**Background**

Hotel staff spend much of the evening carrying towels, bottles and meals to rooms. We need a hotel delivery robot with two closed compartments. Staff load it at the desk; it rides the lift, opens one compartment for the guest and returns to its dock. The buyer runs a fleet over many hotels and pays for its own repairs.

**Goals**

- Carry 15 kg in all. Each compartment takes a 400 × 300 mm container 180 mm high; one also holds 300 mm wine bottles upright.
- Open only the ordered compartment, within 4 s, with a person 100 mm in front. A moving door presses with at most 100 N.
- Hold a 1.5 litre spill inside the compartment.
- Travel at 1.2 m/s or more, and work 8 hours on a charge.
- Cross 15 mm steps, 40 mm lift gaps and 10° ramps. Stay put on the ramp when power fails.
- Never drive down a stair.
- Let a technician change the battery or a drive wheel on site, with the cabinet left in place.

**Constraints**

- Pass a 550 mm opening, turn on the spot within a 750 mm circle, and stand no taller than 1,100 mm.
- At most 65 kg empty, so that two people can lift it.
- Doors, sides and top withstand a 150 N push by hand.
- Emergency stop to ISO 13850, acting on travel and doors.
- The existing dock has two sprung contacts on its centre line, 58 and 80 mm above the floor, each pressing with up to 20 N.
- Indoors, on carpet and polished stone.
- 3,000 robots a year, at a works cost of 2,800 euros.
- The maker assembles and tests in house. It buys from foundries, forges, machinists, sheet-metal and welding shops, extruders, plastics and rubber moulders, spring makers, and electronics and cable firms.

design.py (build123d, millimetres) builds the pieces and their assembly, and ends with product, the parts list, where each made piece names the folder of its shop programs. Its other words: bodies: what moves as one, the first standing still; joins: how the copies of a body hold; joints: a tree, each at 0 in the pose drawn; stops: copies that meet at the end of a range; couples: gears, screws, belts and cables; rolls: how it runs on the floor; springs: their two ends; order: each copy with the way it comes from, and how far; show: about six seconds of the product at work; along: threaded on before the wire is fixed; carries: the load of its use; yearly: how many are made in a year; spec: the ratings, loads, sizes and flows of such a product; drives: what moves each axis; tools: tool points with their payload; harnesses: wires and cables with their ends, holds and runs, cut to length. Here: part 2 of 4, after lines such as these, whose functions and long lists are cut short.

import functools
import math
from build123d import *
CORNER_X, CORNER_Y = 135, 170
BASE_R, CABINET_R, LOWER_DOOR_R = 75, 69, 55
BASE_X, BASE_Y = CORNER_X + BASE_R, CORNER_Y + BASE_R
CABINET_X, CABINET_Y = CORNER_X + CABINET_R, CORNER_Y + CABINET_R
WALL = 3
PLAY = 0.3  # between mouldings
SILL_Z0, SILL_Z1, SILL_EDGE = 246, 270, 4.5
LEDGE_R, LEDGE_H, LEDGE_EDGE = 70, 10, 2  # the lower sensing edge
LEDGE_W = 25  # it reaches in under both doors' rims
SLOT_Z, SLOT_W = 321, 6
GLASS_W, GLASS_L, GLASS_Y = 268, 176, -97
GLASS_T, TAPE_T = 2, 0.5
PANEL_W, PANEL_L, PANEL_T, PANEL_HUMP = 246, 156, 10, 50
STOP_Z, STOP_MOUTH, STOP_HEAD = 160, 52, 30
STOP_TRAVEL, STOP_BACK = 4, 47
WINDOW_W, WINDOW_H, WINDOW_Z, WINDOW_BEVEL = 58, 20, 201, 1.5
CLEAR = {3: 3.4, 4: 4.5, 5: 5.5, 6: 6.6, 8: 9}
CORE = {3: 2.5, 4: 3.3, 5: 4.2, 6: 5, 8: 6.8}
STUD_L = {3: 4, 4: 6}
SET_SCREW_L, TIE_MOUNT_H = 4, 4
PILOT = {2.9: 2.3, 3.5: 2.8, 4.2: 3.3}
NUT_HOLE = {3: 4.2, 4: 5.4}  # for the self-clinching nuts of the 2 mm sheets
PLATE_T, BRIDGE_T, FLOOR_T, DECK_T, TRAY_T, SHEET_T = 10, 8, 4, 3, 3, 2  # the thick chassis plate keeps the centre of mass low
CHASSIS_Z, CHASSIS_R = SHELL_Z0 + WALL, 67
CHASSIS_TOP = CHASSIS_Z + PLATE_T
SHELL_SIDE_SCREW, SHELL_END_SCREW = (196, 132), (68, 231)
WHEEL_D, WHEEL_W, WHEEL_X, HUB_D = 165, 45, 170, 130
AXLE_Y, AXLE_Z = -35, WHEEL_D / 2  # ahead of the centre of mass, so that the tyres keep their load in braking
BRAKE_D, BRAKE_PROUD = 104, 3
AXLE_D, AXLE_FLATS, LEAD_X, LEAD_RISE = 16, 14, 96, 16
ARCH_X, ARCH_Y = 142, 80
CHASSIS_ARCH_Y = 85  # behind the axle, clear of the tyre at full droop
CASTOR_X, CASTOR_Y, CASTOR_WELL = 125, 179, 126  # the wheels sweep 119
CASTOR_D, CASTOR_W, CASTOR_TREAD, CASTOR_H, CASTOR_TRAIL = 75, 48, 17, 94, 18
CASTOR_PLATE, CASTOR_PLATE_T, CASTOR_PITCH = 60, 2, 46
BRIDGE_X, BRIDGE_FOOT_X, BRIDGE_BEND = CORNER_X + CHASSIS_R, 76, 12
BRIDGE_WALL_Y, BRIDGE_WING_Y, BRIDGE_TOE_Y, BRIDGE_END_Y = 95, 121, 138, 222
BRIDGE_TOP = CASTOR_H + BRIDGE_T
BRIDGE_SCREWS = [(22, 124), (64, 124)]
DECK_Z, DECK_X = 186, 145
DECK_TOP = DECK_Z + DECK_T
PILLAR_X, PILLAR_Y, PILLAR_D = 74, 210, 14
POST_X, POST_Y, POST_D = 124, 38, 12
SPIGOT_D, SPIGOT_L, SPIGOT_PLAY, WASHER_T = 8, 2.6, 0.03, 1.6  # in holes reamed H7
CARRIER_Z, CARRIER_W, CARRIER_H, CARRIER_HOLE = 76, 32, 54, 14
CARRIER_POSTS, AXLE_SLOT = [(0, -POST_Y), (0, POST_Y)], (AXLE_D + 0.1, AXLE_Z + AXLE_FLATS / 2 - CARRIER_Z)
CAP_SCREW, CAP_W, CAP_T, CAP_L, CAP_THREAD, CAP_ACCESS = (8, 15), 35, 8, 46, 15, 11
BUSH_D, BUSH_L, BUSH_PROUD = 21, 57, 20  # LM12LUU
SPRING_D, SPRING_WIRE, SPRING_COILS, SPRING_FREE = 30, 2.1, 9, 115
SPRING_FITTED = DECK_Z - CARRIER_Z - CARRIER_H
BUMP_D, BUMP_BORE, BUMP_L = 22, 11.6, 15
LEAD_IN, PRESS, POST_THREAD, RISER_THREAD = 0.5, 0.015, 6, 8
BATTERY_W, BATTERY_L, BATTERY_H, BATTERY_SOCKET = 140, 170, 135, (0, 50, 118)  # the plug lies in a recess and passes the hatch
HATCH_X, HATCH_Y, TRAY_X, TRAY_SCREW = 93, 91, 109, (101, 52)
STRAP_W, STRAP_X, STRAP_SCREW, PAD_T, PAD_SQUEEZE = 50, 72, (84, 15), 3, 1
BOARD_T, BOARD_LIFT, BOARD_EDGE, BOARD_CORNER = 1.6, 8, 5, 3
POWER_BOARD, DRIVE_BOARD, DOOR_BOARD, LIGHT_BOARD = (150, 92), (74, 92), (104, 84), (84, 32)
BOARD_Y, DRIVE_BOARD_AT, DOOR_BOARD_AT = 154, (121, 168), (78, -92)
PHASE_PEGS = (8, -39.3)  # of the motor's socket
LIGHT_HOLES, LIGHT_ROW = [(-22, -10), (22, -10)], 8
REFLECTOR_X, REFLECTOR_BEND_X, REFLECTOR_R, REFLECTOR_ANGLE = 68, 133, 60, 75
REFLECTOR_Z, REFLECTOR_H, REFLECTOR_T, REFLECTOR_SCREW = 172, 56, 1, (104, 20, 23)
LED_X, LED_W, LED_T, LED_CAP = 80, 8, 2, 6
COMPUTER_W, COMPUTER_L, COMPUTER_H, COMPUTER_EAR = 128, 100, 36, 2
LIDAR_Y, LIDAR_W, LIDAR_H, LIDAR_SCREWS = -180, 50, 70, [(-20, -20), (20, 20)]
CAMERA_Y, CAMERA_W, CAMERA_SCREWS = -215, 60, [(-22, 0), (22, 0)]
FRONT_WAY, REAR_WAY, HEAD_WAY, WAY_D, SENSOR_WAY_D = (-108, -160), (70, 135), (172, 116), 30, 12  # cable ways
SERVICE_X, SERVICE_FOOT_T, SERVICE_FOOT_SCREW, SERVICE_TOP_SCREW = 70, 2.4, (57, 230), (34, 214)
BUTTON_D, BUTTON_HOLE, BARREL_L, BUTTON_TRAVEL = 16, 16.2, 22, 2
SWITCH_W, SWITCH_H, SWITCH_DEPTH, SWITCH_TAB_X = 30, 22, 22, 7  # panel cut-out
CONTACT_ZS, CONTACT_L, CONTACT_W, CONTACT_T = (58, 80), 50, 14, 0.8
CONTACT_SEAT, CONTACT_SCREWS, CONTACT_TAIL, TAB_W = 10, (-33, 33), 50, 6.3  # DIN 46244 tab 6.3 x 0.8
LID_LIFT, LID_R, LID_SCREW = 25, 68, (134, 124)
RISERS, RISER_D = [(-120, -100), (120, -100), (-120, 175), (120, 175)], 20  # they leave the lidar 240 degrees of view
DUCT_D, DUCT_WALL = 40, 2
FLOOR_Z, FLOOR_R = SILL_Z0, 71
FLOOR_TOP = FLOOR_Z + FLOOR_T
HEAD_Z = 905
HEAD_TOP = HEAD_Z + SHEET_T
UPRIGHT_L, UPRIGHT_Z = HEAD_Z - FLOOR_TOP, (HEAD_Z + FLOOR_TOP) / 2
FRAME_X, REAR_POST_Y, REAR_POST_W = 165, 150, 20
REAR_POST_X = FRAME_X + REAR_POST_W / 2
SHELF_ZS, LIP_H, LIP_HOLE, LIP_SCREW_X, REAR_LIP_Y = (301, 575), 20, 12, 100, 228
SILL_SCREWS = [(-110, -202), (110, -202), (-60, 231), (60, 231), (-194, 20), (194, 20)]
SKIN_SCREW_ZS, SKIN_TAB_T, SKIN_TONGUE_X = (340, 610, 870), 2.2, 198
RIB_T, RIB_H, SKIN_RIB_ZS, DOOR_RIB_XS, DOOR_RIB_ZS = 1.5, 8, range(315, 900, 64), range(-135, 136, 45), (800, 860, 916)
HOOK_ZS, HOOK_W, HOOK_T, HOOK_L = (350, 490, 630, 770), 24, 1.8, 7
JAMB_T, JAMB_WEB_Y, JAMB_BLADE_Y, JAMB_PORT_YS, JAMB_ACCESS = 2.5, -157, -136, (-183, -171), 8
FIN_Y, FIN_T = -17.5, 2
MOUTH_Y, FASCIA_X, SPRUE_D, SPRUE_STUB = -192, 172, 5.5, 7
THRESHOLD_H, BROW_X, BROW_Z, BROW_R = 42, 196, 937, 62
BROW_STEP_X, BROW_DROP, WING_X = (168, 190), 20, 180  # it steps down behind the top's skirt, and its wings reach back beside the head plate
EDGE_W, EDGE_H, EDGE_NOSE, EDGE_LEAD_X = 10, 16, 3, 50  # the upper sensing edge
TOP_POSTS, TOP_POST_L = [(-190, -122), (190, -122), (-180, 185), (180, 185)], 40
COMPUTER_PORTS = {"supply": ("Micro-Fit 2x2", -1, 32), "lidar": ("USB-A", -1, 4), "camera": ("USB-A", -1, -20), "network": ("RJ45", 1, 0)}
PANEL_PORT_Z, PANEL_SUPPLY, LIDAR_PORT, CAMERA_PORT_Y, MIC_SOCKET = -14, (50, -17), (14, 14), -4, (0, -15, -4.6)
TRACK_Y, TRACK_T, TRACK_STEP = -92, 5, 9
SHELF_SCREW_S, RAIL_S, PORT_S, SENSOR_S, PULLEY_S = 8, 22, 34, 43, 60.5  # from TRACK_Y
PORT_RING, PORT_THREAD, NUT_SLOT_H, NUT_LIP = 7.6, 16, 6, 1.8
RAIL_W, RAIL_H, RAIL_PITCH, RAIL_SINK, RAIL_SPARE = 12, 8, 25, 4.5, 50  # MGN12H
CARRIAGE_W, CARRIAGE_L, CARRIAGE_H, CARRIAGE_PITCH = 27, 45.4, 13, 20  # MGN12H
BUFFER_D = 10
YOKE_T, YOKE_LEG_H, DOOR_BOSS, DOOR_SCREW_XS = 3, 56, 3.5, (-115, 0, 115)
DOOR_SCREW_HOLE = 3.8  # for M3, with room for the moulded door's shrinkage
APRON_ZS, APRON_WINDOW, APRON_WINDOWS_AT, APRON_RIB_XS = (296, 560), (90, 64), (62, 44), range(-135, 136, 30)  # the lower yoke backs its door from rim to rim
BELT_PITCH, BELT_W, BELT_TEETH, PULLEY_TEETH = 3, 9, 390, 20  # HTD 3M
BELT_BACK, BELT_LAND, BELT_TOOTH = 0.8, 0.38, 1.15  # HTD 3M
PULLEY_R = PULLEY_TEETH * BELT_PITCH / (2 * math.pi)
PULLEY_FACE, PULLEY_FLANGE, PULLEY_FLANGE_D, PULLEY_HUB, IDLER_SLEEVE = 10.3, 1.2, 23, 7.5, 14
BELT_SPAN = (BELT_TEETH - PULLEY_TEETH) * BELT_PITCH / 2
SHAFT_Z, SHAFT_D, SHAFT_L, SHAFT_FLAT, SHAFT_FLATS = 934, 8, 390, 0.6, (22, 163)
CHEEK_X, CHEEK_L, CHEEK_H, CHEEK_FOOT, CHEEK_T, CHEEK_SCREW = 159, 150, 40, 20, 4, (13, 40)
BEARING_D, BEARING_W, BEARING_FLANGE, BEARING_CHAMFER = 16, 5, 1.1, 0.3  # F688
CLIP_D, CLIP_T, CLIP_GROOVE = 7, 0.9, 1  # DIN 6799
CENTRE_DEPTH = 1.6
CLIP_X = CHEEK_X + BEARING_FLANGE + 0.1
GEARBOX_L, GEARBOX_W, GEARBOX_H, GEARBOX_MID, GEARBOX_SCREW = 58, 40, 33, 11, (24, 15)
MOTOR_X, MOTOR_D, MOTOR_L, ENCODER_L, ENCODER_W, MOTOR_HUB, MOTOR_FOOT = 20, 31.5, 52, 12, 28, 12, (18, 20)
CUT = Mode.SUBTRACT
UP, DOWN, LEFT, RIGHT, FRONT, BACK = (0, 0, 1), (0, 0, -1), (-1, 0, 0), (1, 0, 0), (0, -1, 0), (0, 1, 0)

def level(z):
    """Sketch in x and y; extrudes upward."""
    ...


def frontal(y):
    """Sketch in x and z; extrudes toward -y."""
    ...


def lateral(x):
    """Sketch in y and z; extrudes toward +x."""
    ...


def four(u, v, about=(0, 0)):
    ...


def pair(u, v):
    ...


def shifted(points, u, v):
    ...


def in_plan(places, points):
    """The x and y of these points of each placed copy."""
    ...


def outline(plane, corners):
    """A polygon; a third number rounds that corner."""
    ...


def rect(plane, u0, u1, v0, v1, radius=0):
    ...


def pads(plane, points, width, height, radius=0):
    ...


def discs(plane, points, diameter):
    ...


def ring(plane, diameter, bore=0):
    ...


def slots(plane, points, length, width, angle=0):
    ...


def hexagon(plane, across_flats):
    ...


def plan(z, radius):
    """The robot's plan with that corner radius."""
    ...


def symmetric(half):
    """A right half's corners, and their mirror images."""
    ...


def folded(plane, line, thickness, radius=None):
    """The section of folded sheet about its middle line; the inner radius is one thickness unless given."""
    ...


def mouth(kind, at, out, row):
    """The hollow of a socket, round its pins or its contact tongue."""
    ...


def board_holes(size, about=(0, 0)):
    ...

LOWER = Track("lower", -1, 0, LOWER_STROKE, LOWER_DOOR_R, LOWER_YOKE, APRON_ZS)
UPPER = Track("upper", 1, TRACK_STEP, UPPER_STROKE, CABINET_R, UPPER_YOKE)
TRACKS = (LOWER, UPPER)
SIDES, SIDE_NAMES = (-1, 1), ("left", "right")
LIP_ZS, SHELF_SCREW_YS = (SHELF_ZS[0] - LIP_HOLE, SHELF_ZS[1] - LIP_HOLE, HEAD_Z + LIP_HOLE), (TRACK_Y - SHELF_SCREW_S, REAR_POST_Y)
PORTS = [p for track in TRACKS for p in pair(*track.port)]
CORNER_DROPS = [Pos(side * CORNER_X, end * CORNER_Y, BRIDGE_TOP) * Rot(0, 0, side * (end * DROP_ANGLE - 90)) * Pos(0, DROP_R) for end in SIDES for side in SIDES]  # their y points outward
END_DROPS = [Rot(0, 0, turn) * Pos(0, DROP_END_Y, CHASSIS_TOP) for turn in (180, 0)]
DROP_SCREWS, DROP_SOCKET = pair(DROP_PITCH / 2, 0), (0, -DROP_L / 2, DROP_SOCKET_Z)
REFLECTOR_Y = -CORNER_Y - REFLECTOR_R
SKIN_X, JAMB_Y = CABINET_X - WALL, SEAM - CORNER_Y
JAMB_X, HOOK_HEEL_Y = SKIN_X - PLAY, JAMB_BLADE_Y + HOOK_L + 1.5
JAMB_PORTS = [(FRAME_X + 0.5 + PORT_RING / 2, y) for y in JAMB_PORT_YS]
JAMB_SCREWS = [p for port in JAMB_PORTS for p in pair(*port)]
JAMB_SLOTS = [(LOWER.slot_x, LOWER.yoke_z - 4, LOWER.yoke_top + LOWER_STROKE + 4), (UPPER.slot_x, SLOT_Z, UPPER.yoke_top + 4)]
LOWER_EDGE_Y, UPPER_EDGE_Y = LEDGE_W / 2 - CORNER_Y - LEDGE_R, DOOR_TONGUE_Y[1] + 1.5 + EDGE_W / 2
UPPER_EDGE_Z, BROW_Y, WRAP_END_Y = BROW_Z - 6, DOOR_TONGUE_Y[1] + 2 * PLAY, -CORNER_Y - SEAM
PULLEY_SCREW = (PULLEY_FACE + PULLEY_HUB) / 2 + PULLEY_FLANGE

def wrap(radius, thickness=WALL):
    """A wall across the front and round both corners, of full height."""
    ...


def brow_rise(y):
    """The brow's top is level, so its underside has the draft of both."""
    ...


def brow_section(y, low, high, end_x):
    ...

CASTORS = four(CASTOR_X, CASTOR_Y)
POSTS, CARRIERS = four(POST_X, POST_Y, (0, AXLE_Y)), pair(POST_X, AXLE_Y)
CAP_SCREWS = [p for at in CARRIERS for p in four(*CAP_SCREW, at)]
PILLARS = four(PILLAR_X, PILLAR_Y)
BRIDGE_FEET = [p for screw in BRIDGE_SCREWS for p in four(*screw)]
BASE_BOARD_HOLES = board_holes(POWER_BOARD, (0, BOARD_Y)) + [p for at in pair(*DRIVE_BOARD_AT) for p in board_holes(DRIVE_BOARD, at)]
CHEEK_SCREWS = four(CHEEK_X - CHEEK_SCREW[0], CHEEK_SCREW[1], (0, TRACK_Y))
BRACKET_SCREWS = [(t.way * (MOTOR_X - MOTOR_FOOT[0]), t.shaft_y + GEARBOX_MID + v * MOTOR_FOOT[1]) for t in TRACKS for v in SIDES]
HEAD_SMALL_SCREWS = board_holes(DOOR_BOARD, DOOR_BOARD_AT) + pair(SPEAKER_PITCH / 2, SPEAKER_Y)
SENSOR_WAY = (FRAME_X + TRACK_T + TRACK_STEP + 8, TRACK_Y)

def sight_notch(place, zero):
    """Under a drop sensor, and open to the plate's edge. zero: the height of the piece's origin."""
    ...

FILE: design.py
def make_chassis_plate():
    under, horn_x, horn_y, arch_y = level(0), CASTOR_X - 40, CASTOR_Y - 10, AXLE_Y + CHASSIS_ARCH_Y
    with BuildPart() as plate:
        extrude(outline(under, symmetric([(horn_x, -CORNER_Y - CHASSIS_R, 3), (horn_x, -horn_y), (ARCH_X, -horn_y), (ARCH_X, arch_y, 6), (CORNER_X + CHASSIS_R, arch_y, 3),
                                          (CORNER_X + CHASSIS_R, horn_y, 3), (horn_x, horn_y), (horn_x, CORNER_Y + CHASSIS_R, 3)])), PLATE_T)
        extrude(discs(under, CASTORS, CASTOR_WELL), PLATE_T, mode=CUT)
        extrude(rect(under, -HATCH_X, HATCH_X, -HATCH_Y, HATCH_Y, 4), PLATE_T, mode=CUT)
        extrude(discs(under, POSTS, SPIGOT_D), PLATE_T, mode=CUT)
        extrude(discs(under, CAP_SCREWS, CAP_ACCESS), PLATE_T, mode=CUT)
        extrude(discs(under, BRIDGE_FEET, CLEAR[5]), PLATE_T, mode=CUT)
        extrude(discs(under, four(*TRAY_SCREW), 5), PLATE_T, mode=CUT)  # M5
        extrude(discs(under, four(*SHELL_END_SCREW) + pair(*SHELL_SIDE_SCREW), 4), PLATE_T, mode=CUT)  # M4
        extrude(discs(under, pair(*SERVICE_FOOT_SCREW) + in_plan(END_DROPS, DROP_SCREWS), 3), PLATE_T, mode=CUT)  # M3
        for place in END_DROPS:
            extrude(sight_notch(place, CHASSIS_Z), -PLATE_T, mode=CUT)
    return plate.part


def castor_bridge(board_screws):
    """Carries two castors below and two drop sensors above. z = 0 is the chassis plate."""
    height, shelf = BRIDGE_TOP - CHASSIS_TOP, level(CASTOR_H - CHASSIS_TOP)
    line = [(BRIDGE_TOE_Y, BRIDGE_T / 2), (BRIDGE_WALL_Y, BRIDGE_T / 2), (BRIDGE_WALL_Y, height - BRIDGE_T / 2), (BRIDGE_END_Y, height - BRIDGE_T / 2)]
    half = [(BRIDGE_FOOT_X, 0), (BRIDGE_FOOT_X, BRIDGE_WING_Y, 6), (BRIDGE_X, BRIDGE_WING_Y, 5), (BRIDGE_X, CORNER_Y + CHASSIS_R, CHASSIS_R)]
    with BuildPart() as bridge:
        extrude(folded(lateral(0), line, BRIDGE_T, BRIDGE_BEND), BASE_X, both=True)
        extrude(outline(level(0), symmetric(half)), height, mode=Mode.INTERSECT)
        extrude(pads(frontal(BRIDGE_END_Y), pair(BASE_X, 0), 2 * (BASE_X - BRIDGE_FOOT_X), height), BRIDGE_END_Y, mode=CUT)
        extrude(discs(level(0), [p for screw in BRIDGE_SCREWS for p in pair(*screw)], 5), BRIDGE_T, mode=CUT)  # M5
        extrude(discs(shelf, pair(PILLAR_X, PILLAR_Y), CLEAR[6]), BRIDGE_T, mode=CUT)
        for place in CORNER_DROPS[2:]:
            extrude(sight_notch(place, CHASSIS_TOP), -BRIDGE_T, mode=CUT)
        extrude(discs(shelf, [p for at in pair(CASTOR_X, CASTOR_Y) for p in four(CASTOR_PITCH / 2, CASTOR_PITCH / 2, at)], 5), BRIDGE_T, mode=CUT)  # M5
        extrude(discs(shelf, board_screws + in_plan(CORNER_DROPS[2:], DROP_SCREWS), 3), BRIDGE_T, mode=CUT)  # M3
    return bridge.part


def make_front_castor_bridge():
    """Under the computer. It is of aluminium and the rear one of steel, so that the centre of mass stays behind the axle."""
    with BuildPart() as bridge:
        add(castor_bridge(board_holes(POWER_BOARD, (0, BOARD_Y))))
        extrude(discs(level(CASTOR_H - CHASSIS_TOP), pair(*SHELL_SIDE_SCREW), 4), BRIDGE_T, mode=CUT)  # M4
    return bridge.part


def make_rear_castor_bridge():
    return castor_bridge(BASE_BOARD_HOLES)


def make_battery_tray():
    lip_y, lip_x = BATTERY_L / 2 + 1 + TRAY_T / 2, HATCH_X - 6
    with BuildPart() as tray:
        extrude(folded(lateral(0), [(-lip_y, 20), (-lip_y, TRAY_T / 2), (lip_y, TRAY_T / 2), (lip_y, 20)], TRAY_T), lip_x, both=True)
        extrude(rect(level(0), -TRAY_X, TRAY_X, 6 - lip_y, lip_y - 6, 8), TRAY_T)
        extrude(discs(level(0), four(*TRAY_SCREW), CLEAR[5]), TRAY_T, mode=CUT)
        extrude(discs(level(0), four(*STRAP_SCREW), 3), TRAY_T, mode=CUT)  # M3
    return tray.part


def make_battery_strap():
    top, toe = BATTERY_H + PAD_T - PAD_SQUEEZE + SHEET_T / 2, HATCH_X - 2
    half = [(toe, SHEET_T / 2), (STRAP_X, SHEET_T / 2), (STRAP_X, top)]
    with BuildPart() as strap:
        extrude(folded(frontal(0), half + [(-x, z) for x, z in half[::-1]], SHEET_T), STRAP_W / 2, both=True)
        extrude(discs(level(0), four(*STRAP_SCREW), CLEAR[3]), SHEET_T, mode=CUT)
    return strap.part


def make_battery_pad():
    with BuildPart() as pad:
        extrude(pads(level(0), [(0, 0)], BATTERY_W - 20, STRAP_W - 6, 4), PAD_T)
    return pad.part


def make_deck():
    under = level(0)
    with BuildPart() as deck:
        extrude(rect(under, -DECK_X, DECK_X, -BRIDGE_END_Y, BRIDGE_END_Y, 30), DECK_T)
        extrude(discs(under, POSTS, SPIGOT_D), DECK_T, mode=CUT)
        extrude(discs(under, PILLARS, CLEAR[6]), DECK_T, mode=CUT)
        extrude(discs(under, RISERS, CLEAR[8]), DECK_T, mode=CUT)
        extrude(discs(under, [FRONT_WAY, REAR_WAY], WAY_D), DECK_T, mode=CUT)
        extrude(discs(under, shifted(LIDAR_SCREWS, 0, LIDAR_Y) + shifted(CAMERA_SCREWS, 0, CAMERA_Y), CLEAR[3]), DECK_T, mode=CUT)
        extrude(discs(under, four(*LID_SCREW) + pair(*SERVICE_TOP_SCREW), 3), DECK_T, mode=CUT)  # M3
    return deck.part


def make_base_lid():
    under = level(0)
    with BuildPart() as lid:
        extrude(plan(0, LID_R), SHEET_T)
        extrude(pads(under, [(0, LIDAR_Y)], LIDAR_W + 2, LIDAR_W + 2, 5), SHEET_T, mode=CUT)
        extrude(discs(under, RISERS, RISER_D + 1), SHEET_T, mode=CUT)
        extrude(discs(under, [REAR_WAY], DUCT_D + 0.6), SHEET_T, mode=CUT)
        extrude(discs(under, four(*LID_SCREW), CLEAR[3]), SHEET_T, mode=CUT)
    return lid.part


def eye_line(start_x, radius, tail):
    """Behind the right eye: along the front and round the corner."""
    angle = math.radians(REFLECTOR_ANGLE)
    y, reach = -CORNER_Y - radius, radius * math.tan(angle / 2)
    knee = REFLECTOR_BEND_X + reach
    return [(start_x, y), (knee, y), (knee + (reach + tail) * math.cos(angle), y + (reach + tail) * math.sin(angle))]


def make_eye_reflector():
    """Holds the light strip at an even distance behind the whole lens; turned over, it serves the left eye."""
    x, u, v = REFLECTOR_SCREW
    with BuildPart() as band:
        extrude(folded(level(0), eye_line(REFLECTOR_X, REFLECTOR_R - REFLECTOR_T / 2, 12), REFLECTOR_T, REFLECTOR_R - REFLECTOR_T), REFLECTOR_H / 2, both=True)
        extrude(discs(frontal(REFLECTOR_Y), four(u, v, (x, 0)), 3.2), -REFLECTOR_T, mode=CUT)
    return band.part


def make_charging_strip():
    """A bridge, flush with the shell, on which the dock's sprung contact presses. y = 0 is its seat."""
    hump, half = -CONTACT_SEAT + CONTACT_T / 2, CONTACT_L / 2
    line = [(CONTACT_TAIL, CONTACT_T / 2), (half, CONTACT_T / 2), (half, hump), (-half, hump), (-half, CONTACT_T / 2), (CONTACT_SCREWS[0] - 6, CONTACT_T / 2)]
    with BuildPart() as strip:
        extrude(folded(level(0), line, CONTACT_T, 2 * CONTACT_T), CONTACT_W / 2, both=True)
        extrude(pads(frontal(CONTACT_T), [(CONTACT_TAIL, side * (TAB_W + CONTACT_W) / 2) for side in SIDES], 18, CONTACT_W, 0.5), CONTACT_T, mode=CUT)
        extrude(discs(frontal(CONTACT_T), [(x, 0) for x in CONTACT_SCREWS], 3.2), CONTACT_T, mode=CUT)
    return strip.part


def make_floor_plate():
    under = level(0)
    with BuildPart() as plate:
        extrude(plan(0, FLOOR_R), FLOOR_T)
        extrude(discs(under, [(0, LIDAR_Y)], LIDAR_W), FLOOR_T, mode=CUT)
        extrude(discs(under, [REAR_WAY], WAY_D), FLOOR_T, mode=CUT)
        extrude(discs(under, RISERS, CLEAR[8]), FLOOR_T, mode=CUT)
        extrude(discs(under, pair(REAR_POST_X, REAR_POST_Y), CLEAR[5]), FLOOR_T, mode=CUT)
        extrude(discs(under, PORTS + JAMB_SCREWS + SILL_SCREWS, CLEAR[4]), FLOOR_T, mode=CUT)
    return plate.part


def lipped_sheet(way):
    """The middle of a shelf, with a lip in front and two behind, folded up (1) or down (-1). z = 0 is its underside."""
    middle, front, rear = SHEET_T / 2, MOUTH_Y + WALL + SHEET_T / 2, REAR_LIP_Y - SHEET_T / 2
    tip, hole = middle + way * (LIP_H - middle), middle + way * (LIP_HOLE - middle)
    with BuildPart() as sheet:
        extrude(folded(lateral(0), [(front, tip), (front, middle), (rear - 14, middle)], SHEET_T), LIP_SCREW_X + 25, both=True)
        for side in SIDES:
            extrude(folded(lateral(side * LIP_SCREW_X), [(0, middle), (rear, middle), (rear, tip)], SHEET_T), 25, both=True)
        extrude(discs(frontal(0), pair(LIP_SCREW_X, hole), NUT_HOLE[4]), BASE_Y, both=True, mode=CUT)
    return sheet.part


def make_shelf():
    middle, tip, edge = SHEET_T / 2, SHEET_T - LIP_H, FRAME_X - SHEET_T / 2
    with BuildPart() as shelf:
        add(lipped_sheet(-1))
        extrude(folded(frontal(0), [(-edge, tip), (-edge, middle), (edge, middle), (edge, tip)], SHEET_T), CORNER_Y, both=True)
        extrude(pads(level(0), four(70, 85, (0, 5)), 96, 124, 15), SHEET_T, mode=CUT)
        extrude(discs(lateral(0), [(y, SHEET_T - LIP_HOLE) for y in SHELF_SCREW_YS], NUT_HOLE[4]), BASE_X, both=True, mode=CUT)
    return shelf.part


def make_head_plate():
    under, edge = level(0), CABINET_X - WALL - PLAY
    nose = MOUTH_Y + WALL + PLAY
    half = [(LIP_SCREW_X + 35, MOUTH_Y + 10), (LIP_SCREW_X + 42, nose), (WING_X, nose, 4), (WING_X, LOWER.shaft_y), (edge, LOWER.shaft_y), (edge, CORNER_Y), (edge - 20, REAR_LIP_Y - 15, 10)]
    with BuildPart() as plate:
        add(lipped_sheet(1))
        extrude(outline(under, symmetric(half)), SHEET_T)
        for track in TRACKS:  # the belts pass here
            extrude(pads(under, pair(track.belt_x + 20, track.shaft_y), 53, 26, 3), SHEET_T, mode=CUT)
        extrude(pads(under, pair(70, 85), 70, 90, 15), SHEET_T, mode=CUT)
        extrude(discs(under, [HEAD_WAY], WAY_D), SHEET_T, mode=CUT)
        extrude(discs(under, [SENSOR_WAY], SENSOR_WAY_D), SHEET_T, mode=CUT)
        extrude(discs(under, pair(REAR_POST_X, REAR_POST_Y), CLEAR[5]), SHEET_T, mode=CUT)
        extrude(discs(under, PORTS + JAMB_SCREWS + TOP_POSTS, CLEAR[4]), SHEET_T, mode=CUT)
        extrude(discs(under, CHEEK_SCREWS + BRACKET_SCREWS, NUT_HOLE[4]), SHEET_T, mode=CUT)
        extrude(discs(under, HEAD_SMALL_SCREWS, NUT_HOLE[3]), SHEET_T, mode=CUT)
    return plate.part


def yoke(track, shoulders=()):
    """Runs round the inside of a door; its legs reach back to the carriages and belts. shoulders: where a taller band steps in to the legs, below and above."""
    x, y = track.yoke_x + YOKE_T / 2, track.boss_y + YOKE_T / 2
    end, leg_z = max(track.rail_y + CARRIAGE_W / 2 + 1, track.strand_y + 11), track.yoke_top - YOKE_LEG_H
    knee = min(track.rail_y - CARRIAGE_W / 2, track.strand_y - 10)
    low, high = track.band_zs
    side_view = [(-BASE_Y, low), *shoulders[:2], (-CORNER_Y + 8, track.yoke_z, 4), (knee, leg_z, 8), (end, leg_z, 4), (end, track.yoke_top, 4), *shoulders[2:], (-BASE_Y, high)]
    with BuildPart() as band:
        extrude(folded(level(low), [(-x, end), (-x, y), (x, y), (x, end)], YOKE_T, track.yoke_r), high - low)
        extrude(outline(lateral(0), side_view), BASE_X, both=True, mode=Mode.INTERSECT)
        extrude(discs(frontal(y), track.door_screws, DOOR_SCREW_HOLE), YOKE_T, both=True, mode=CUT)
        for side in SIDES:
            extrude(discs(lateral(side * x), track.carriage_screws + track.clamp_screws(side), CLEAR[3]), YOKE_T, both=True, mode=CUT)
    return band.part


def make_upper_yoke():
    return yoke(UPPER)


def make_lower_yoke():
    """It widens to an apron behind the whole door; four windows lighten it."""
    low, high = APRON_ZS
    with BuildPart() as apron:
        add(yoke(LOWER, [(WRAP_END_Y, low), (WRAP_END_Y, LOWER.yoke_z, 4), (WRAP_END_Y, LOWER.yoke_top, 4), (WRAP_END_Y, high)]))
        extrude(pads(frontal(LOWER.boss_y), four(*APRON_WINDOWS_AT, (0, (low + high) / 2)), *APRON_WINDOW, 15), -YOKE_T, mode=CUT)
    return apron.part


def make_motor_bracket():
    """x = 0 is the gearbox's face, z = 0 the head plate."""
    axis_z = SHAFT_Z - HEAD_TOP
    with BuildPart() as bracket:
        extrude(folded(frontal(0), [(SHEET_T / 2, axis_z + GEARBOX_W / 2), (SHEET_T / 2, SHEET_T / 2), (MOTOR_FOOT[0] + 7, SHEET_T / 2)], SHEET_T), GEARBOX_L / 2 + 1, both=True)
        extrude(slots(lateral(0), [(0, axis_z)], 2 * GEARBOX_MID + 18, 18), SHEET_T, mode=CUT)
        extrude(discs(lateral(0), four(*GEARBOX_SCREW, (0, axis_z)), CLEAR[4]), SHEET_T, mode=CUT)
        extrude(discs(level(0), [(MOTOR_FOOT[0], v * MOTOR_FOOT[1]) for v in SIDES], CLEAR[4]), SHEET_T, mode=CUT)
    return bracket.part


def make_screen_gasket():
    with BuildPart() as tape:
        extrude(pads(level(0), [(0, 0)], GLASS_W - 1, GLASS_L - 1, 2), TAPE_T)
        extrude(pads(level(0), [(0, 0)], PANEL_W + 4, PANEL_L + 4, 3), TAPE_T, mode=CUT)
    return tape.part


# ---------------------------------------------------------------- turned, extruded and milled pieces


def tapped_depths(thread):
    """Of the thread and of its core hole."""
    return 2 * thread + 4, 2 * thread + 8


def tapped_rod(diameter, length, thread):
    with BuildPart() as rod:
        extrude(ring(level(0), diameter), length)
        chamfer(rod.edges().filter_by(GeomType.CIRCLE), LEAD_IN)
        for z, way in ((0, 1), (length, -1)):
            for bore, depth in zip((thread, CORE[thread]), tapped_depths(thread)):
                extrude(ring(level(z), bore), way * depth, mode=CUT)
    return rod.part


def make_guide_post():
    """A spigot at each end locates it in the chassis and the deck."""
    length = DECK_Z - CHASSIS_TOP + 2 * SPIGOT_L
    with BuildPart() as post:
        add(tapped_rod(SPIGOT_D - SPIGOT_PLAY, length, POST_THREAD))
        extrude(ring(level(SPIGOT_L), POST_D, POST_THREAD + 1), length - 2 * SPIGOT_L)
        chamfer(post.edges().filter_by(GeomType.CIRCLE).group_by(SortBy.RADIUS)[-1], LEAD_IN)
    return post.part


def make_deck_pillar():
    return tapped_rod(PILLAR_D, DECK_Z - BRIDGE_TOP, POST_THREAD)


def make_cabinet_riser():
    return tapped_rod(RISER_D, FLOOR_Z - DECK_TOP, RISER_THREAD)


def carrier_section():
    with BuildSketch() as section:
        SlotCenterToCenter(2 * POST_Y, CARRIER_W, 90)
        with Locations((0, 0), *CARRIER_POSTS):
            Circle(CARRIER_HOLE / 2, mode=CUT)
    return section.sketch


def make_wheel_carrier():
    """The axle's flats lie in the slot underneath, and stand a little proud of it, so that the cap squeezes them."""
    with BuildPart() as carrier:
        extrude(carrier_section(), CARRIER_H)
        extrude(discs(level(CARRIER_H), CARRIER_POSTS, BUSH_D - PRESS), BUSH_PROUD - BUSH_L, mode=CUT)
        chamfer(carrier.edges().group_by(Axis.Z)[-1].filter_by(GeomType.CIRCLE).filter_by(lambda e: abs(e.radius - BUSH_D / 2) < PRESS), LEAD_IN)
        extrude(pads(level(0), [(0, 0)], CARRIER_W, AXLE_SLOT[0]), AXLE_SLOT[1], mode=CUT)
        extrude(discs(level(0), four(*CAP_SCREW), 6), CAP_THREAD, mode=CUT)  # M6
        extrude(discs(level(0), four(*CAP_SCREW), CORE[6]), CAP_THREAD + 4, mode=CUT)
    return carrier.part


def make_axle_cap():
    with BuildPart() as cap:
        extrude(pads(level(0), [(0, 0)], CAP_W, CAP_L), CAP_T)
        extrude(discs(level(0), four(*CAP_SCREW), CLEAR[6]), CAP_T, mode=CUT)
    return cap.part


def tube(diameter, bore, length):
    with BuildPart() as piece:
        extrude(ring(level(0), diameter, bore), length)
    return piece.part


def make_suspension_spring():
    return tube(SPRING_D, SPRING_D - 2 * SPRING_WIRE, SPRING_FITTED)  # the room that its coils take


def make_bump_stop():
    return tube(BUMP_D, BUMP_BORE, BUMP_L)


def make_cable_duct():
    return tube(DUCT_D, DUCT_D - 2 * DUCT_WALL, FLOOR_Z - DECK_TOP - PLAY)


def upright_section(plane):
    """Two tracks, each with a screw port and a slot for the idler's nut, and a fin that backs the side skin. x = 0 is the inner face, y = 0 is TRACK_Y."""
    fin_x, fin_y = TRACK_STEP + FIN_T / 2, FIN_Y + FIN_T / 2 - TRACK_Y
    with BuildSketch(plane) as section:
        add(folded(Plane.XY, [(fin_x, PULLEY_S + 5), (fin_x, fin_y), (JAMB_X - RIB_H - FRAME_X, fin_y)], FIN_T))
        add(rect(Plane.XY, 0, TRACK_STEP + TRACK_T, -2, 2))
        for track in TRACKS:
            x, slot_y = track.step, track.way * PULLEY_S
            port = [(x + PORT_RING / 2, track.way * PORT_S)]
            add(rect(Plane.XY, x, x + TRACK_T, 0, slot_y))
            add(rect(Plane.XY, x, x + NUT_SLOT_H, slot_y - 6, slot_y + 6, 0.5))
            add(pads(Plane.XY, [(x + PORT_RING / 2 + 0.5, track.way * PORT_S)], PORT_RING - 1, PORT_RING, 2))
            add(discs(Plane.XY, port, CORE[4]), mode=CUT)
            add(rect(Plane.XY, x + 1.5, x + NUT_SLOT_H - NUT_LIP, slot_y - 3.7, slot_y + 3.7), mode=CUT)  # for a DIN 562 M4 nut
            add(rect(Plane.XY, x + 2, x + NUT_SLOT_H, slot_y - 2.2, slot_y + 2.2), mode=CUT)
    return section.sketch


def upright_tapped(track):
    """M3 holes of a track, from the upright's middle."""
    holes = [(track.rail_y, z) for z in track.rail_zs + track.buffer_zs] + [(track.sensor_y, z) for z in track.sensor_screw_zs]
    return shifted(holes, -TRACK_Y, -UPRIGHT_Z)


UPRIGHT_SHELF_HOLES = [(-SHELF_SCREW_S, end * (z - LIP_HOLE - UPRIGHT_Z)) for z in SHELF_ZS for end in SIDES]


def make_front_upright():
    """Drilled alike from both ends, so that it serves both sides."""
    with BuildPart() as upright:
        extrude(upright_section(level(0)), UPRIGHT_L / 2, both=True)
        extrude(discs(lateral(0), UPRIGHT_SHELF_HOLES, CLEAR[4]), TRACK_T, mode=CUT)
        for track in TRACKS:
            extrude(discs(lateral(track.step), upright_tapped(track), 3), TRACK_T, mode=CUT)  # M3
        for end in SIDES:
            extrude(discs(level(end * UPRIGHT_L / 2), shifted([t.port for t in TRACKS], -FRAME_X, -TRACK_Y), 4), -end * PORT_THREAD, mode=CUT)  # M4
    return upright.part


def jamb_section(plane, side):
    """A face from the liner to the side skin, with two screw ports, a web between the yokes, and a blade whose lip the skin hooks."""
    wing_x, wing_y, back = FRAME_X + 0.5, MOUTH_Y + WALL + PLAY, JAMB_Y + JAMB_T
    web, blade_x, lip_y = (LOWER.slot_x + SLOT_W / 2, UPPER.slot_x - SLOT_W / 2), UPPER.slot_x + SLOT_W / 2, JAMB_BLADE_Y + HOOK_L + 1
    corners = [(wing_x, back), (wing_x, wing_y), (wing_x + FIN_T, wing_y), (wing_x + FIN_T, JAMB_Y), (JAMB_X, JAMB_Y), (JAMB_X, lip_y), (JAMB_X - HOOK_T, lip_y, 1), (JAMB_X - HOOK_T, JAMB_BLADE_Y),
               (blade_x, JAMB_BLADE_Y, 1), (blade_x, back), (web[1], back), (web[1], JAMB_WEB_Y, 1), (web[0], JAMB_WEB_Y, 1), (web[0], back)]
    ports = [(side * x, y) for x, y in JAMB_PORTS]
    with BuildSketch(plane) as section:
        add(outline(Plane.XY, [(side * x, *rest) for x, *rest in corners]))
        add(pads(Plane.XY, shifted(ports, side * 0.5, 0), PORT_RING - 1, PORT_RING, 2))
        add(discs(Plane.XY, ports, CORE[4]), mode=CUT)
    return section.sketch


def jamb_access(side):
    """Where the driver reaches the lower belt's clamp and idler."""
    return LOWER.clamp_screws(side) + [(LOWER.shaft_y, SHAFT_Z - BELT_SPAN)]


def jamb(side):
    """Shuts the door drive off from the compartments; the yokes pass through its two slots."""
    with BuildPart() as post:
        extrude(jamb_section(level(FLOOR_TOP), side), UPRIGHT_L)
        for x, low, high in JAMB_SLOTS:
            extrude(slots(frontal(JAMB_Y), [(side * x, (low + high) / 2)], high - low, SLOT_W, 90), -JAMB_T, mode=CUT)
        extrude(discs(lateral(side * JAMB_X), jamb_access(side), JAMB_ACCESS), SLOT_W, both=True, mode=CUT)
        for z, way in ((FLOOR_TOP, 1), (HEAD_Z, -1)):
            extrude(discs(level(z), [(side * x, y) for x, y in JAMB_PORTS], 4), way * PORT_THREAD, mode=CUT)  # M4
    return post.part


def make_left_jamb():
    return jamb(-1)


def make_right_jamb():
    return jamb(1)


def rear_post_section(plane):
    """A square tube with a screw port on four diagonal webs."""
    inside = REAR_POST_W / 2 - 2.5
    with BuildSketch(plane) as section:
        RectangleRounded(REAR_POST_W, REAR_POST_W, 1)
        Circle(CORE[5] / 2, mode=CUT)
        with PolarLocations(0, 4):
            add(outline(Plane.XY, [(4.3, -3.1, 0.5), (inside, 1.2 - inside, 0.5), (inside, inside - 1.2, 0.5), (4.3, 3.1, 0.5)]), mode=CUT)
    return section.sketch


def make_rear_upright():
    with BuildPart() as upright:
        extrude(rear_post_section(level(0)), UPRIGHT_L)
        extrude(discs(lateral(0), [(0, z - LIP_HOLE - FLOOR_TOP) for z in SHELF_ZS], CLEAR[4]), REAR_POST_W, both=True, mode=CUT)
        extrude(discs(frontal(0), [(0, z - FLOOR_TOP) for z in SKIN_SCREW_ZS], PILOT[3.5]), REAR_POST_W, both=True, mode=CUT)
        for z, way in ((0, 1), (UPRIGHT_L, -1)):
            extrude(ring(level(z), 5), way * PORT_THREAD, mode=CUT)  # M5
    return upright.part

def make_bearing_cheek():
    """Of angle 40 x 20 x 4, with its heel on the y axis."""
    section = [(0, 0), (CHEEK_FOOT, 0), (CHEEK_FOOT, CHEEK_T), (CHEEK_T, CHEEK_T), (CHEEK_T, CHEEK_H), (0, CHEEK_H)]
    with BuildPart() as cheek:
        extrude(outline(frontal(0), section), CHEEK_L / 2, both=True)
        extrude(discs(lateral(0), pair(PULLEY_S, SHAFT_Z - HEAD_TOP), BEARING_D - PRESS), CHEEK_T, mode=CUT)
        chamfer(cheek.edges().filter_by(GeomType.CIRCLE).group_by(Axis.X)[0], BEARING_CHAMFER)
        extrude(discs(level(0), [(CHEEK_SCREW[0], v * CHEEK_SCREW[1]) for v in SIDES], CLEAR[4]), CHEEK_T, mode=CUT)
    return cheek.part


def make_cross_shaft():
    """Along z from its middle; the flats for the set screws look toward +x."""
    middle, outer = SHAFT_FLATS
    flat = lateral(SHAFT_D / 2 - SHAFT_FLAT)
    with BuildPart() as shaft:
        extrude(ring(level(0), SHAFT_D), SHAFT_L / 2, both=True)
        chamfer(shaft.edges().filter_by(GeomType.CIRCLE), LEAD_IN)
        for end in SIDES:
            extrude(ring(level(end * CLIP_X), SHAFT_D + 1, CLIP_D), end * CLIP_GROOVE, mode=CUT)
            revolve(outline(Plane.XZ, [(0, end * SHAFT_L / 2), (CENTRE_DEPTH * math.tan(math.radians(30)), end * SHAFT_L / 2), (0, end * (SHAFT_L / 2 - CENTRE_DEPTH))]), mode=CUT)
            extrude(rect(flat, -SHAFT_D, SHAFT_D, end * outer, end * SHAFT_L), SHAFT_D, mode=CUT)
        extrude(rect(flat, -SHAFT_D, SHAFT_D, -middle, middle), SHAFT_D, mode=CUT)
    return shaft.part


# ---------------------------------------------------------------- circuit boards


def bare_board(size, holes):
    with BuildPart() as board:
        extrude(pads(level(0), [(0, 0)], *size, BOARD_CORNER), BOARD_T)
        extrude(discs(level(0), holes, 3.2), BOARD_T, mode=CUT)
    return board.part


def make_power_board():
    return bare_board(POWER_BOARD, board_holes(POWER_BOARD))


def make_drive_board():
    with BuildPart() as board:
        add(bare_board(DRIVE_BOARD, board_holes(DRIVE_BOARD)))
        extrude(discs(level(0), pair(*PHASE_PEGS), 3), BOARD_T, mode=CUT)
    return board.part


def make_door_board():
    return bare_board(DOOR_BOARD, board_holes(DOOR_BOARD))


def make_light_board():
    return bare_board(LIGHT_BOARD, LIGHT_HOLES)


# ---------------------------------------------------------------- standard parts

BUTTON_HEADS = {3: (5.7, 1.65, 2), 4: (7.6, 2.2, 2.5), 5: (9.5, 2.75, 3), 6: (10.5, 3.3, 4), 8: (14, 4.4, 5)}  # ISO 7380: across, high, key
CAP_HEADS = {3: (5.5, 2.5), 6: (10, 5)}  # ISO 4762: across, key


@functools.cache
def make_button_screw(thread, length):
    across, high, key = BUTTON_HEADS[thread]
    with BuildPart() as screw:
        with BuildSketch(Plane.XZ):
            with BuildLine():
                Polyline((0.2 * across, high), (0, high), (0, -length), (0.38 * thread, -length), (thread / 2, 0.12 * thread - length), (thread / 2, 0), (across / 2, 0), (across / 2, 0.15 * high))
                RadiusArc((0.2 * across, high), (across / 2, 0.15 * high), 0.6 * across)
            make_face()
        revolve()
        extrude(hexagon(level(high), key), -0.6 * high, mode=CUT)
    return screw.part


@functools.cache
def make_cap_screw(thread, length):
    across, key = CAP_HEADS[thread]
    with BuildPart() as screw:
        extrude(ring(level(0), across), thread)
        extrude(ring(level(0), thread), -length)
        extrude(hexagon(level(thread), key), -0.55 * thread, mode=CUT)
    return screw.part


@functools.cache
def make_tapping_screw(size, length):
    high = 0.83 * size
    with BuildPart() as screw:
        revolve(outline(Plane.XZ, [(0, -length), (0.1 * size, -length), (size / 2, 0.8 * size - length), (size / 2, 0), (0.95 * size, 0), (0.95 * size, high, 0.35 * size), (0, high)]))
        for u, v in ((size, 0.2 * size), (0.2 * size, size)):
            extrude(pads(level(high), [(0, 0)], u, v), -high / 2, mode=CUT)
    return screw.part


@functools.cache
def make_set_screw():
    with BuildPart() as screw:
        extrude(ring(level(0), 3), -SET_SCREW_L)
        extrude(hexagon(level(0), 1.5), -1.5, mode=CUT)
    return screw.part


@functools.cache
def make_insert(thread, length):
    return tube(thread + 1, thread, -length)  # without its knurl


@functools.cache
def make_standoff(thread, length):
    """Hexagon on z = 0 to length, with its stud below."""
    with BuildPart() as standoff:
        extrude(hexagon(level(0), {3: 5.5, 4: 7}[thread]), length)
        extrude(ring(level(0), thread), -STUD_L[thread])
        extrude(ring(level(length), thread), -2 * thread, mode=CUT)
    return standoff.part


@functools.cache
def make_press_nut(thread):
    """Its body stands on z = 0; its shank is clinched into the sheet below."""
    across, high = {3: (6.3, 1.5), 4: (7.9, 2)}[thread]
    with BuildPart() as nut:
        extrude(ring(level(0), across, thread), high)
        extrude(ring(level(0), NUT_HOLE[thread], thread), -0.9)
    return nut.part


def make_washer():
    return tube(12, 6.4, WASHER_T)


def make_square_nut():
    with BuildPart() as nut:
        extrude(pads(level(0), [(0, 0)], 7, 7), -2.2)
        extrude(ring(level(0), 4), -2.2, mode=CUT)
    return nut.part


def make_shaft_clip():
    with BuildPart() as clip:
        extrude(ring(level(0), 14, CLIP_D), CLIP_T)
        extrude(outline(level(0), [(0, -2.9), (2, -2.9), (8, -4.5), (8, 4.5), (2, 2.9), (0, 2.9)]), CLIP_T, mode=CUT)
    return clip.part


def make_bearing_outer_ring():
    """z = 0 is the flange's seat."""
    with BuildPart() as race:
        extrude(ring(level(BEARING_FLANGE), BEARING_D, 10.8), -BEARING_W)
        extrude(ring(level(0), BEARING_D + 2, BEARING_D), BEARING_FLANGE)
        extrude(ring(level(BEARING_FLANGE), 14.6), -0.3, mode=CUT)
    return race.part


def make_bearing_inner_ring():
    with BuildPart() as race:
        extrude(ring(level(BEARING_FLANGE), 10.6, SHAFT_D), -BEARING_W)
    return race.part


def make_ball_bush():
    with BuildPart() as bush:
        extrude(ring(level(0), BUSH_D, POST_D + 0.06), BUSH_L)  # without its balls
        for z in (5.5, BUSH_L - 6.8):
            extrude(ring(level(z), BUSH_D, BUSH_D - 1), 1.3, mode=CUT)
    return bush.part


@functools.cache
def make_grommet(hole, panel):
    """On a panel from z = 0 upward."""
    lip = hole / 12
    with BuildPart() as grommet:
        extrude(ring(level(-1.5), hole + 2 * lip, 0.8 * hole), panel + 3)
        fillet(grommet.edges().filter_by(GeomType.CIRCLE), 0.8)
        extrude(ring(level(0), 2 * hole, hole), panel, mode=CUT)
    return grommet.part


def make_tie_mount():
    """The bundle runs along x over its bridge."""
    with BuildPart() as mount:
        extrude(pads(level(0), [(0, 0)], 13, 13, 1.5), 1.2)
        extrude(pads(level(0), [(0, 0)], 7, 4), TIE_MOUNT_H)
        extrude(pads(level(1.2), [(0, 0)], 4, 4), 1.6, mode=CUT)
    return mount.part


# ---------------------------------------------------------------- bought drive units


def make_hub_axle():
    """Along z, outward from the wheel's middle; y is up. The leads leave through the elbow."""
    lead_z, flats_z = LEAD_X - WHEEL_X, -WHEEL_W / 2 - 5
    with BuildPart() as axle:
        extrude(ring(level(flats_z), 17), WHEEL_W + 2)
        extrude(ring(level(flats_z), AXLE_D), lead_z + 6 - flats_z)
        extrude(pads(level(flats_z), [(0, side * (AXLE_FLATS / 2 + 2)) for side in SIDES], AXLE_D, 4), lead_z - flats_z, mode=CUT)
        extrude(rect(level(lead_z - 6), -8, 8, -6, LEAD_RISE, 3), 12)
    return axle.part


def make_hub_stator():
    with BuildPart() as stator:
        with BuildSketch():
            Circle(HUB_D / 2 - 9)
            Circle(HUB_D / 2 - 32, mode=CUT)
            with PolarLocations(HUB_D / 2 - 14, 27):
                Rectangle(20, 3, mode=CUT)
        extrude(amount=13, both=True)
        extrude(ring(level(0), HUB_D - 60, 17), 2, both=True)
    return stator.part


def make_hub_brake():
    """Coil, springs and armature on the stator's web, which bear on the hub's inner cover; as one ring"""
    face = 2.2 - BRAKE_PROUD - WHEEL_W / 2
    with BuildPart() as brake:
        revolve(outline(Plane.XZ, [(24, -2), (32, -2), (32, -13.5), (BRAKE_D / 2, -13.5), (BRAKE_D / 2, face), (24, face)]))
    return brake.part


def make_hub_rotor():
    """The wheel's hub, with its magnet ring and both bearing seats; its inner cover is dished over the brake."""
    r, h, dish = HUB_D / 2, WHEEL_W / 2, -WHEEL_W / 2 - BRAKE_PROUD
    section = [(0, h), (22, h), (26, h - 3), (r - 6, h - 3), (r - 4, h), (r, h), (r, -h), (r - 4, -h), (r - 7, dish), (9, dish), (9, 3 - h), (17.5, 3 - h),
               (17.5, 13 - h), (21, 13 - h), (23, dish + 2), (r - 10, dish + 2), (r - 5, 6 - h), (r - 5, -13), (r - 8.5, -13), (r - 8.5, 13), (r - 5, 13), (r - 5, h - 6), (23, h - 6), (21, h - 13),
               (17.5, h - 13), (17.5, h - 3), (12, h - 3), (12, h - 2), (0, h - 2)]
    with BuildPart() as rotor:
        revolve(outline(Plane.XZ, section))
    return rotor.part


def make_hub_bearing():
    return tube(35, 17.06, 10)  # 6003, as one ring


def make_hub_tyre():
    with BuildPart() as tyre:
        revolve(outline(Plane.XZ, [(HUB_D / 2, -WHEEL_W / 2), (AXLE_Z, -WHEEL_W / 2, 10), (AXLE_Z, WHEEL_W / 2, 10), (HUB_D / 2, WHEEL_W / 2)]))
        for z in (-7, 5):
            extrude(ring(level(z), WHEEL_D + 1, WHEEL_D - 4), 2, mode=CUT)
    return tyre.part


CASTOR_AXLE = (CASTOR_TRAIL, CASTOR_D / 2 - CASTOR_H)


def make_castor_mount():
    with BuildPart() as mount:
        extrude(pads(level(0), [(0, 0)], CASTOR_PLATE, CASTOR_PLATE, 4), -CASTOR_PLATE_T)
        extrude(discs(level(0), four(CASTOR_PITCH / 2, CASTOR_PITCH / 2), CLEAR[5]), -CASTOR_PLATE_T, mode=CUT)
        extrude(ring(level(0), 43), -9)  # ball race
        extrude(ring(level(0), 10), -38)
    return mount.part


def make_castor_fork():
    """The wheels trail toward +x."""
    half = CASTOR_W / 2 - CASTOR_TREAD - PLAY
    with BuildPart() as fork:
        extrude(outline(frontal(0), [(-10, -12), (-10, -46, 8), (CASTOR_TRAIL, CASTOR_AXLE[1] - 18, 12), (CASTOR_TRAIL + 18, CASTOR_AXLE[1], 12), (16, -12)]), half, both=True)
        extrude(ring(level(-9.2), 40), -6)
        extrude(ring(level(0), 10.2), -38.2, mode=CUT)
        extrude(discs(frontal(0), [CASTOR_AXLE], 8.2), half, both=True, mode=CUT)
    return fork.part


def make_castor_wheels():
    """Both wheels with their axle"""
    with BuildPart() as wheels:
        for side in SIDES:
            extrude(discs(frontal(side * CASTOR_W / 2), [CASTOR_AXLE], CASTOR_D), side * CASTOR_TREAD)
        fillet(wheels.edges().filter_by(GeomType.CIRCLE), 3)
        for side in SIDES:
            extrude(discs(frontal(side * CASTOR_W / 2), [CASTOR_AXLE], CASTOR_D - 18), side * 3, mode=CUT)
        extrude(discs(frontal(0), [CASTOR_AXLE], 8), CASTOR_W / 2 - 1, both=True)
    return wheels.part


def rail_section(play):
    w, n, h = RAIL_W / 2 + play, RAIL_W / 2 - 1 + play, RAIL_H
    half = [(w, -play), (w, 0.45 * h), (n, 0.58 * h), (n, 0.68 * h), (w, 0.8 * h), (w, h + play)]
    return outline(lateral(0), half + [(-y, z) for y, z in half[::-1]])


def make_rail(length):
    with BuildPart() as rail:
        extrude(rail_section(0), length / 2, both=True)
        with Locations((0, 0, RAIL_H)), GridLocations(RAIL_PITCH, 1, 13, 1):
            CounterBoreHole(1.75, 3, RAIL_SINK)
    return rail.part


def make_carriage():
    with BuildPart() as carriage:
        extrude(pads(level(3), [(0, 0)], 32.4, CARRIAGE_W), CARRIAGE_H - 3)
        extrude(pads(level(3), [(0, 0)], CARRIAGE_L, CARRIAGE_W - 1), CARRIAGE_H - 3.5)
        extrude(rail_section(0.15), CARRIAGE_L, both=True, mode=CUT)
        extrude(discs(level(CARRIAGE_H), four(CARRIAGE_PITCH / 2, CARRIAGE_PITCH / 2), 3), -3.5, mode=CUT)
    return carriage.part


def make_door_buffer():
    with BuildPart() as buffer:
        extrude(ring(level(0), BUFFER_D), BUFFER_D)
        fillet(buffer.edges().group_by(Axis.Z)[-1], 1)
        extrude(ring(level(0), 3), -4)
    return buffer.part


def toothed_wheel(bore, hub):
    """The belt runs at z = 0; the hub lies toward -z, with its set screw along +x."""
    half = PULLEY_FACE / 2
    with BuildPart() as wheel:
        with BuildSketch():
            Circle(PULLEY_R - BELT_LAND)
            with PolarLocations(PULLEY_R - BELT_LAND, PULLEY_TEETH):
                SlotOverall(2.56, 2, mode=CUT)
        extrude(amount=half, both=True)
        for side in SIDES:
            extrude(ring(level(side * half), PULLEY_FLANGE_D), side * PULLEY_FLANGE)
        if hub:
            extrude(ring(level(-half - PULLEY_FLANGE), 16), -hub)
            extrude(discs(lateral(0), [(0, -PULLEY_SCREW)], 3), PULLEY_R, mode=CUT)
        extrude(ring(level(0), bore), PULLEY_FLANGE_D, both=True, mode=CUT)
    return wheel.part


def make_drive_pulley():
    return toothed_wheel(SHAFT_D, PULLEY_HUB)


def make_idler_wheel():
    return toothed_wheel(9.1, 0)


def make_idler_sleeve():
    return tube(9, 4.1, IDLER_SLEEVE)


def make_belt():
    """Round its pulley at the origin and its idler toward -x; drawn as a plain band"""
    middle = [(-BELT_SPAN / 2, 0)]
    with BuildPart() as belt:
        for radius, mode in ((PULLEY_R + BELT_BACK, Mode.ADD), (PULLEY_R - BELT_LAND, CUT)):
            extrude(slots(level(0), middle, BELT_SPAN + 2 * radius, 2 * radius), BELT_W / 2, both=True, mode=mode)
    return belt.part


def make_door_motor():
    """Mounting face on z = 0, output along z, motor and encoder toward +x."""
    end, axis = GEARBOX_MID + GEARBOX_L / 2, [(0, -GEARBOX_H / 2)]
    with BuildPart() as motor:
        extrude(pads(level(0), [(GEARBOX_MID, 0)], GEARBOX_L, GEARBOX_W, 3), -GEARBOX_H)
        extrude(discs(lateral(end), axis, MOTOR_D), MOTOR_L)
        extrude(pads(lateral(end + MOTOR_L), axis, ENCODER_W, ENCODER_W, 5), ENCODER_L)
        extrude(ring(level(0), 14.1), -GEARBOX_H, mode=CUT)
        extrude(discs(level(0), four(*GEARBOX_SCREW, (GEARBOX_MID, 0)), 4), -7, mode=CUT)
        add(mouth("JST PH 6", (end + MOTOR_L + ENCODER_L / 2, 0, (ENCODER_W - GEARBOX_H) / 2), UP, BACK), mode=CUT)
    return motor.part


def make_door_motor_output():
    """The worm wheel's hollow shaft, with a set screw along +x."""
    with BuildPart() as output:
        extrude(ring(level(-GEARBOX_H), 14, SHAFT_D), GEARBOX_H + 0.2)
        extrude(ring(level(0.2), 16, SHAFT_D), MOTOR_HUB)
        extrude(discs(lateral(0), [(0, MOTOR_HUB - 4)], 3), SHAFT_D, mode=CUT)
    return output.part


# ---------------------------------------------------------------- bought electric units


def make_stop_body():
    """z = 0 is the panel's front."""
    with BuildPart() as body:
        extrude(ring(level(0), 29.5, 18.3), 6)
        extrude(ring(level(0), 22), -13)
    return body.part


def make_stop_head():
    with BuildPart() as head:
        extrude(ring(level(11), STOP_HEAD), 12)
        fillet(head.edges().group_by(Axis.Z)[-1], 5)
        extrude(ring(level(STOP_TRAVEL), 18), 11 - STOP_TRAVEL)
    return head.part


def make_panel_nut(thread, across, height):
    with BuildPart() as nut:
        extrude(hexagon(level(-WALL), across), -height)
        extrude(ring(level(-WALL), thread), -height, mode=CUT)
    return nut.part


def make_stop_contacts():
    with BuildPart() as contacts:
        extrude(pads(level(-13), [(0, 0)], 29.5, 29.5, 2), -6)
        extrude(pads(level(-19), [(0, -5), (0, 5)], 38, 9.7), 19 - STOP_BACK)
    return contacts.part


def make_button_body():
    with BuildPart() as body:
        extrude(ring(level(0), BUTTON_D + 2), 1.5)
        extrude(ring(level(0), BUTTON_D), -BARREL_L)
        extrude(ring(level(1.5), 12.2), -8, mode=CUT)
        add(mouth("JST PH 2", (0, 0, -BARREL_L), DOWN, RIGHT), mode=CUT)
    return body.part


def make_button_cap():
    with BuildPart() as cap:
        extrude(ring(level(1.5), 12), BUTTON_TRAVEL - 8)
    return cap.part


def make_main_switch():
    """z = 0 is the panel's front; its rocker lies sunk in the bezel, and is drawn fixed"""
    half = SWITCH_W / 2 - 0.1
    with BuildPart() as switch:
        extrude(pads(level(0), [(0, 0)], SWITCH_W + 3, SWITCH_H + 3, 1), 1.5)
        extrude(outline(frontal(0), [(-12, 1.5), (12, 1.5), (12, 1), (0, -1.5), (-12, -1.5)]), 8, both=True, mode=CUT)
        extrude(pads(level(0), [(0, 0)], 2 * half, SWITCH_H - 0.2), -SWITCH_DEPTH)
        extrude(outline(frontal(0), symmetric([(half, -WALL - 8), (half + 0.7, -WALL)])), 4, both=True)  # snap arms
        extrude(pads(level(-SWITCH_DEPTH), pair(SWITCH_TAB_X, 0), CONTACT_T, TAB_W), -9)
    return switch.part


def make_eye_strip():
    """A moulded cap covers the joints of its leads, and keeps them off the reflector"""
    with BuildPart() as strip:
        extrude(rect(frontal(REFLECTOR_Y), LED_X - LED_CAP, LED_X, -LED_W / 2 - 1, LED_W / 2 + 1), LED_CAP)
        extrude(folded(level(0), eye_line(LED_X, REFLECTOR_R + LED_T / 2, 2), LED_T, REFLECTOR_R), LED_W / 2, both=True)
    return strip.part


def make_lower_sensing_edge():
    """The soft ledge that stands free on the sill. The lower door shuts toward it, and the upper door opens toward it."""
    with BuildPart() as edge:  # a hollow profile, drawn solid
        add(wrap(LEDGE_R, LEDGE_W))
        extrude(plan(SILL_Z1, BASE_R), LEDGE_H, mode=Mode.INTERSECT)
        fillet([e for e in edge.edges().group_by(Axis.Z)[-1] if e.center().Y < WRAP_END_Y - 1], LEDGE_EDGE)
    return edge.part


def make_upper_sensing_edge():
    """Hangs from the brow, lower than the top's skirt, along the whole of the upper door's rim"""
    with BuildPart() as edge:  # a hollow profile, drawn solid
        loft([brow_section(y, z - EDGE_H, z, BASE_X) for y, z in ((BROW_Y, BROW_Z + brow_rise(BROW_Y)), (MOUTH_Y, BROW_Z), (WRAP_END_Y, BROW_Z))], ruled=True)
        add(wrap(EDGE_W / 2 - UPPER_EDGE_Y - CORNER_Y, EDGE_W), mode=Mode.INTERSECT)
        downward = [f for f in edge.faces() if f.normal_at().Z < -0.5]
        fillet([e for f in downward for e in f.edges() if sum(e in g.edges() for g in downward) == 1 and e.center().Y < WRAP_END_Y - 1], EDGE_NOSE)
    return edge.part


def make_sonar():
    with BuildPart() as sonar:
        extrude(ring(level(0), BUTTON_D + 3), 1.5, taper=20)
        extrude(ring(level(0), BUTTON_D), -BARREL_L)
        extrude(ring(level(1.5), 14, 13), -0.6, mode=CUT)
        add(mouth("JST PH 4", (0, 0, -BARREL_L), DOWN, RIGHT), mode=CUT)
    return sonar.part


def make_battery():
    with BuildPart() as pack:
        extrude(pads(level(0), [(0, 0)], BATTERY_W, BATTERY_L, 6), BATTERY_H)
        fillet(pack.edges().filter_by(Axis.Z, reverse=True), 3)
        extrude(rect(level(BATTERY_SOCKET[2] - 18), -30, 30, BATTERY_SOCKET[1], BATTERY_L, 4), BATTERY_H, mode=CUT)
        add(mouth("XT60", BATTERY_SOCKET, BACK, RIGHT), mode=CUT)
    return pack.part


def make_computer():
    with BuildPart() as case:
        extrude(pads(level(0), [(0, 0)], COMPUTER_W, COMPUTER_L, 4), COMPUTER_H)
        extrude(pads(level(0), [(0, 0)], *POWER_BOARD, 4), COMPUTER_EAR)
        extrude(pads(level(COMPUTER_H), [(8 * k, 0) for k in range(-4, 8)], 4.5, COMPUTER_L), -6, mode=CUT)
        extrude(discs(level(0), board_holes(POWER_BOARD), CLEAR[3]), COMPUTER_EAR, mode=CUT)
        add([mouth(kind, (side * COMPUTER_W / 2, y, COMPUTER_H / 2), (side, 0, 0), BACK) for kind, side, y in COMPUTER_PORTS.values()], mode=CUT)
    return case.part


def make_lidar():
    with BuildPart() as lidar:
        extrude(pads(level(0), [(0, 0)], LIDAR_W, LIDAR_W, 4), LIDAR_H / 2)
        extrude(ring(level(LIDAR_H / 2), LIDAR_W - 4), LIDAR_H / 2, taper=5)
        fillet(lidar.edges().group_by(Axis.Z)[-1], 3)
        extrude(discs(level(0), LIDAR_SCREWS, 3), 6, mode=CUT)
        add(mouth("USB-C", (-LIDAR_W / 2, *LIDAR_PORT), LEFT, BACK), mode=CUT)
    return lidar.part


def make_depth_camera():
    front, lens_z = -BASE_Y + 9 - CAMERA_Y, WINDOW_Z - DECK_TOP
    with BuildPart() as camera:
        extrude(rect(frontal(front), -CAMERA_W / 2, CAMERA_W / 2, 0, 2 * lens_z - 2, 3), front - 5)
        extrude(discs(frontal(front), pair(15, lens_z), 10), -1, mode=CUT)
        extrude(discs(level(0), CAMERA_SCREWS, 3), 6, mode=CUT)
        add(mouth("USB-C", (-CAMERA_W / 2, CAMERA_PORT_Y, lens_z), LEFT, BACK), mode=CUT)
    return camera.part
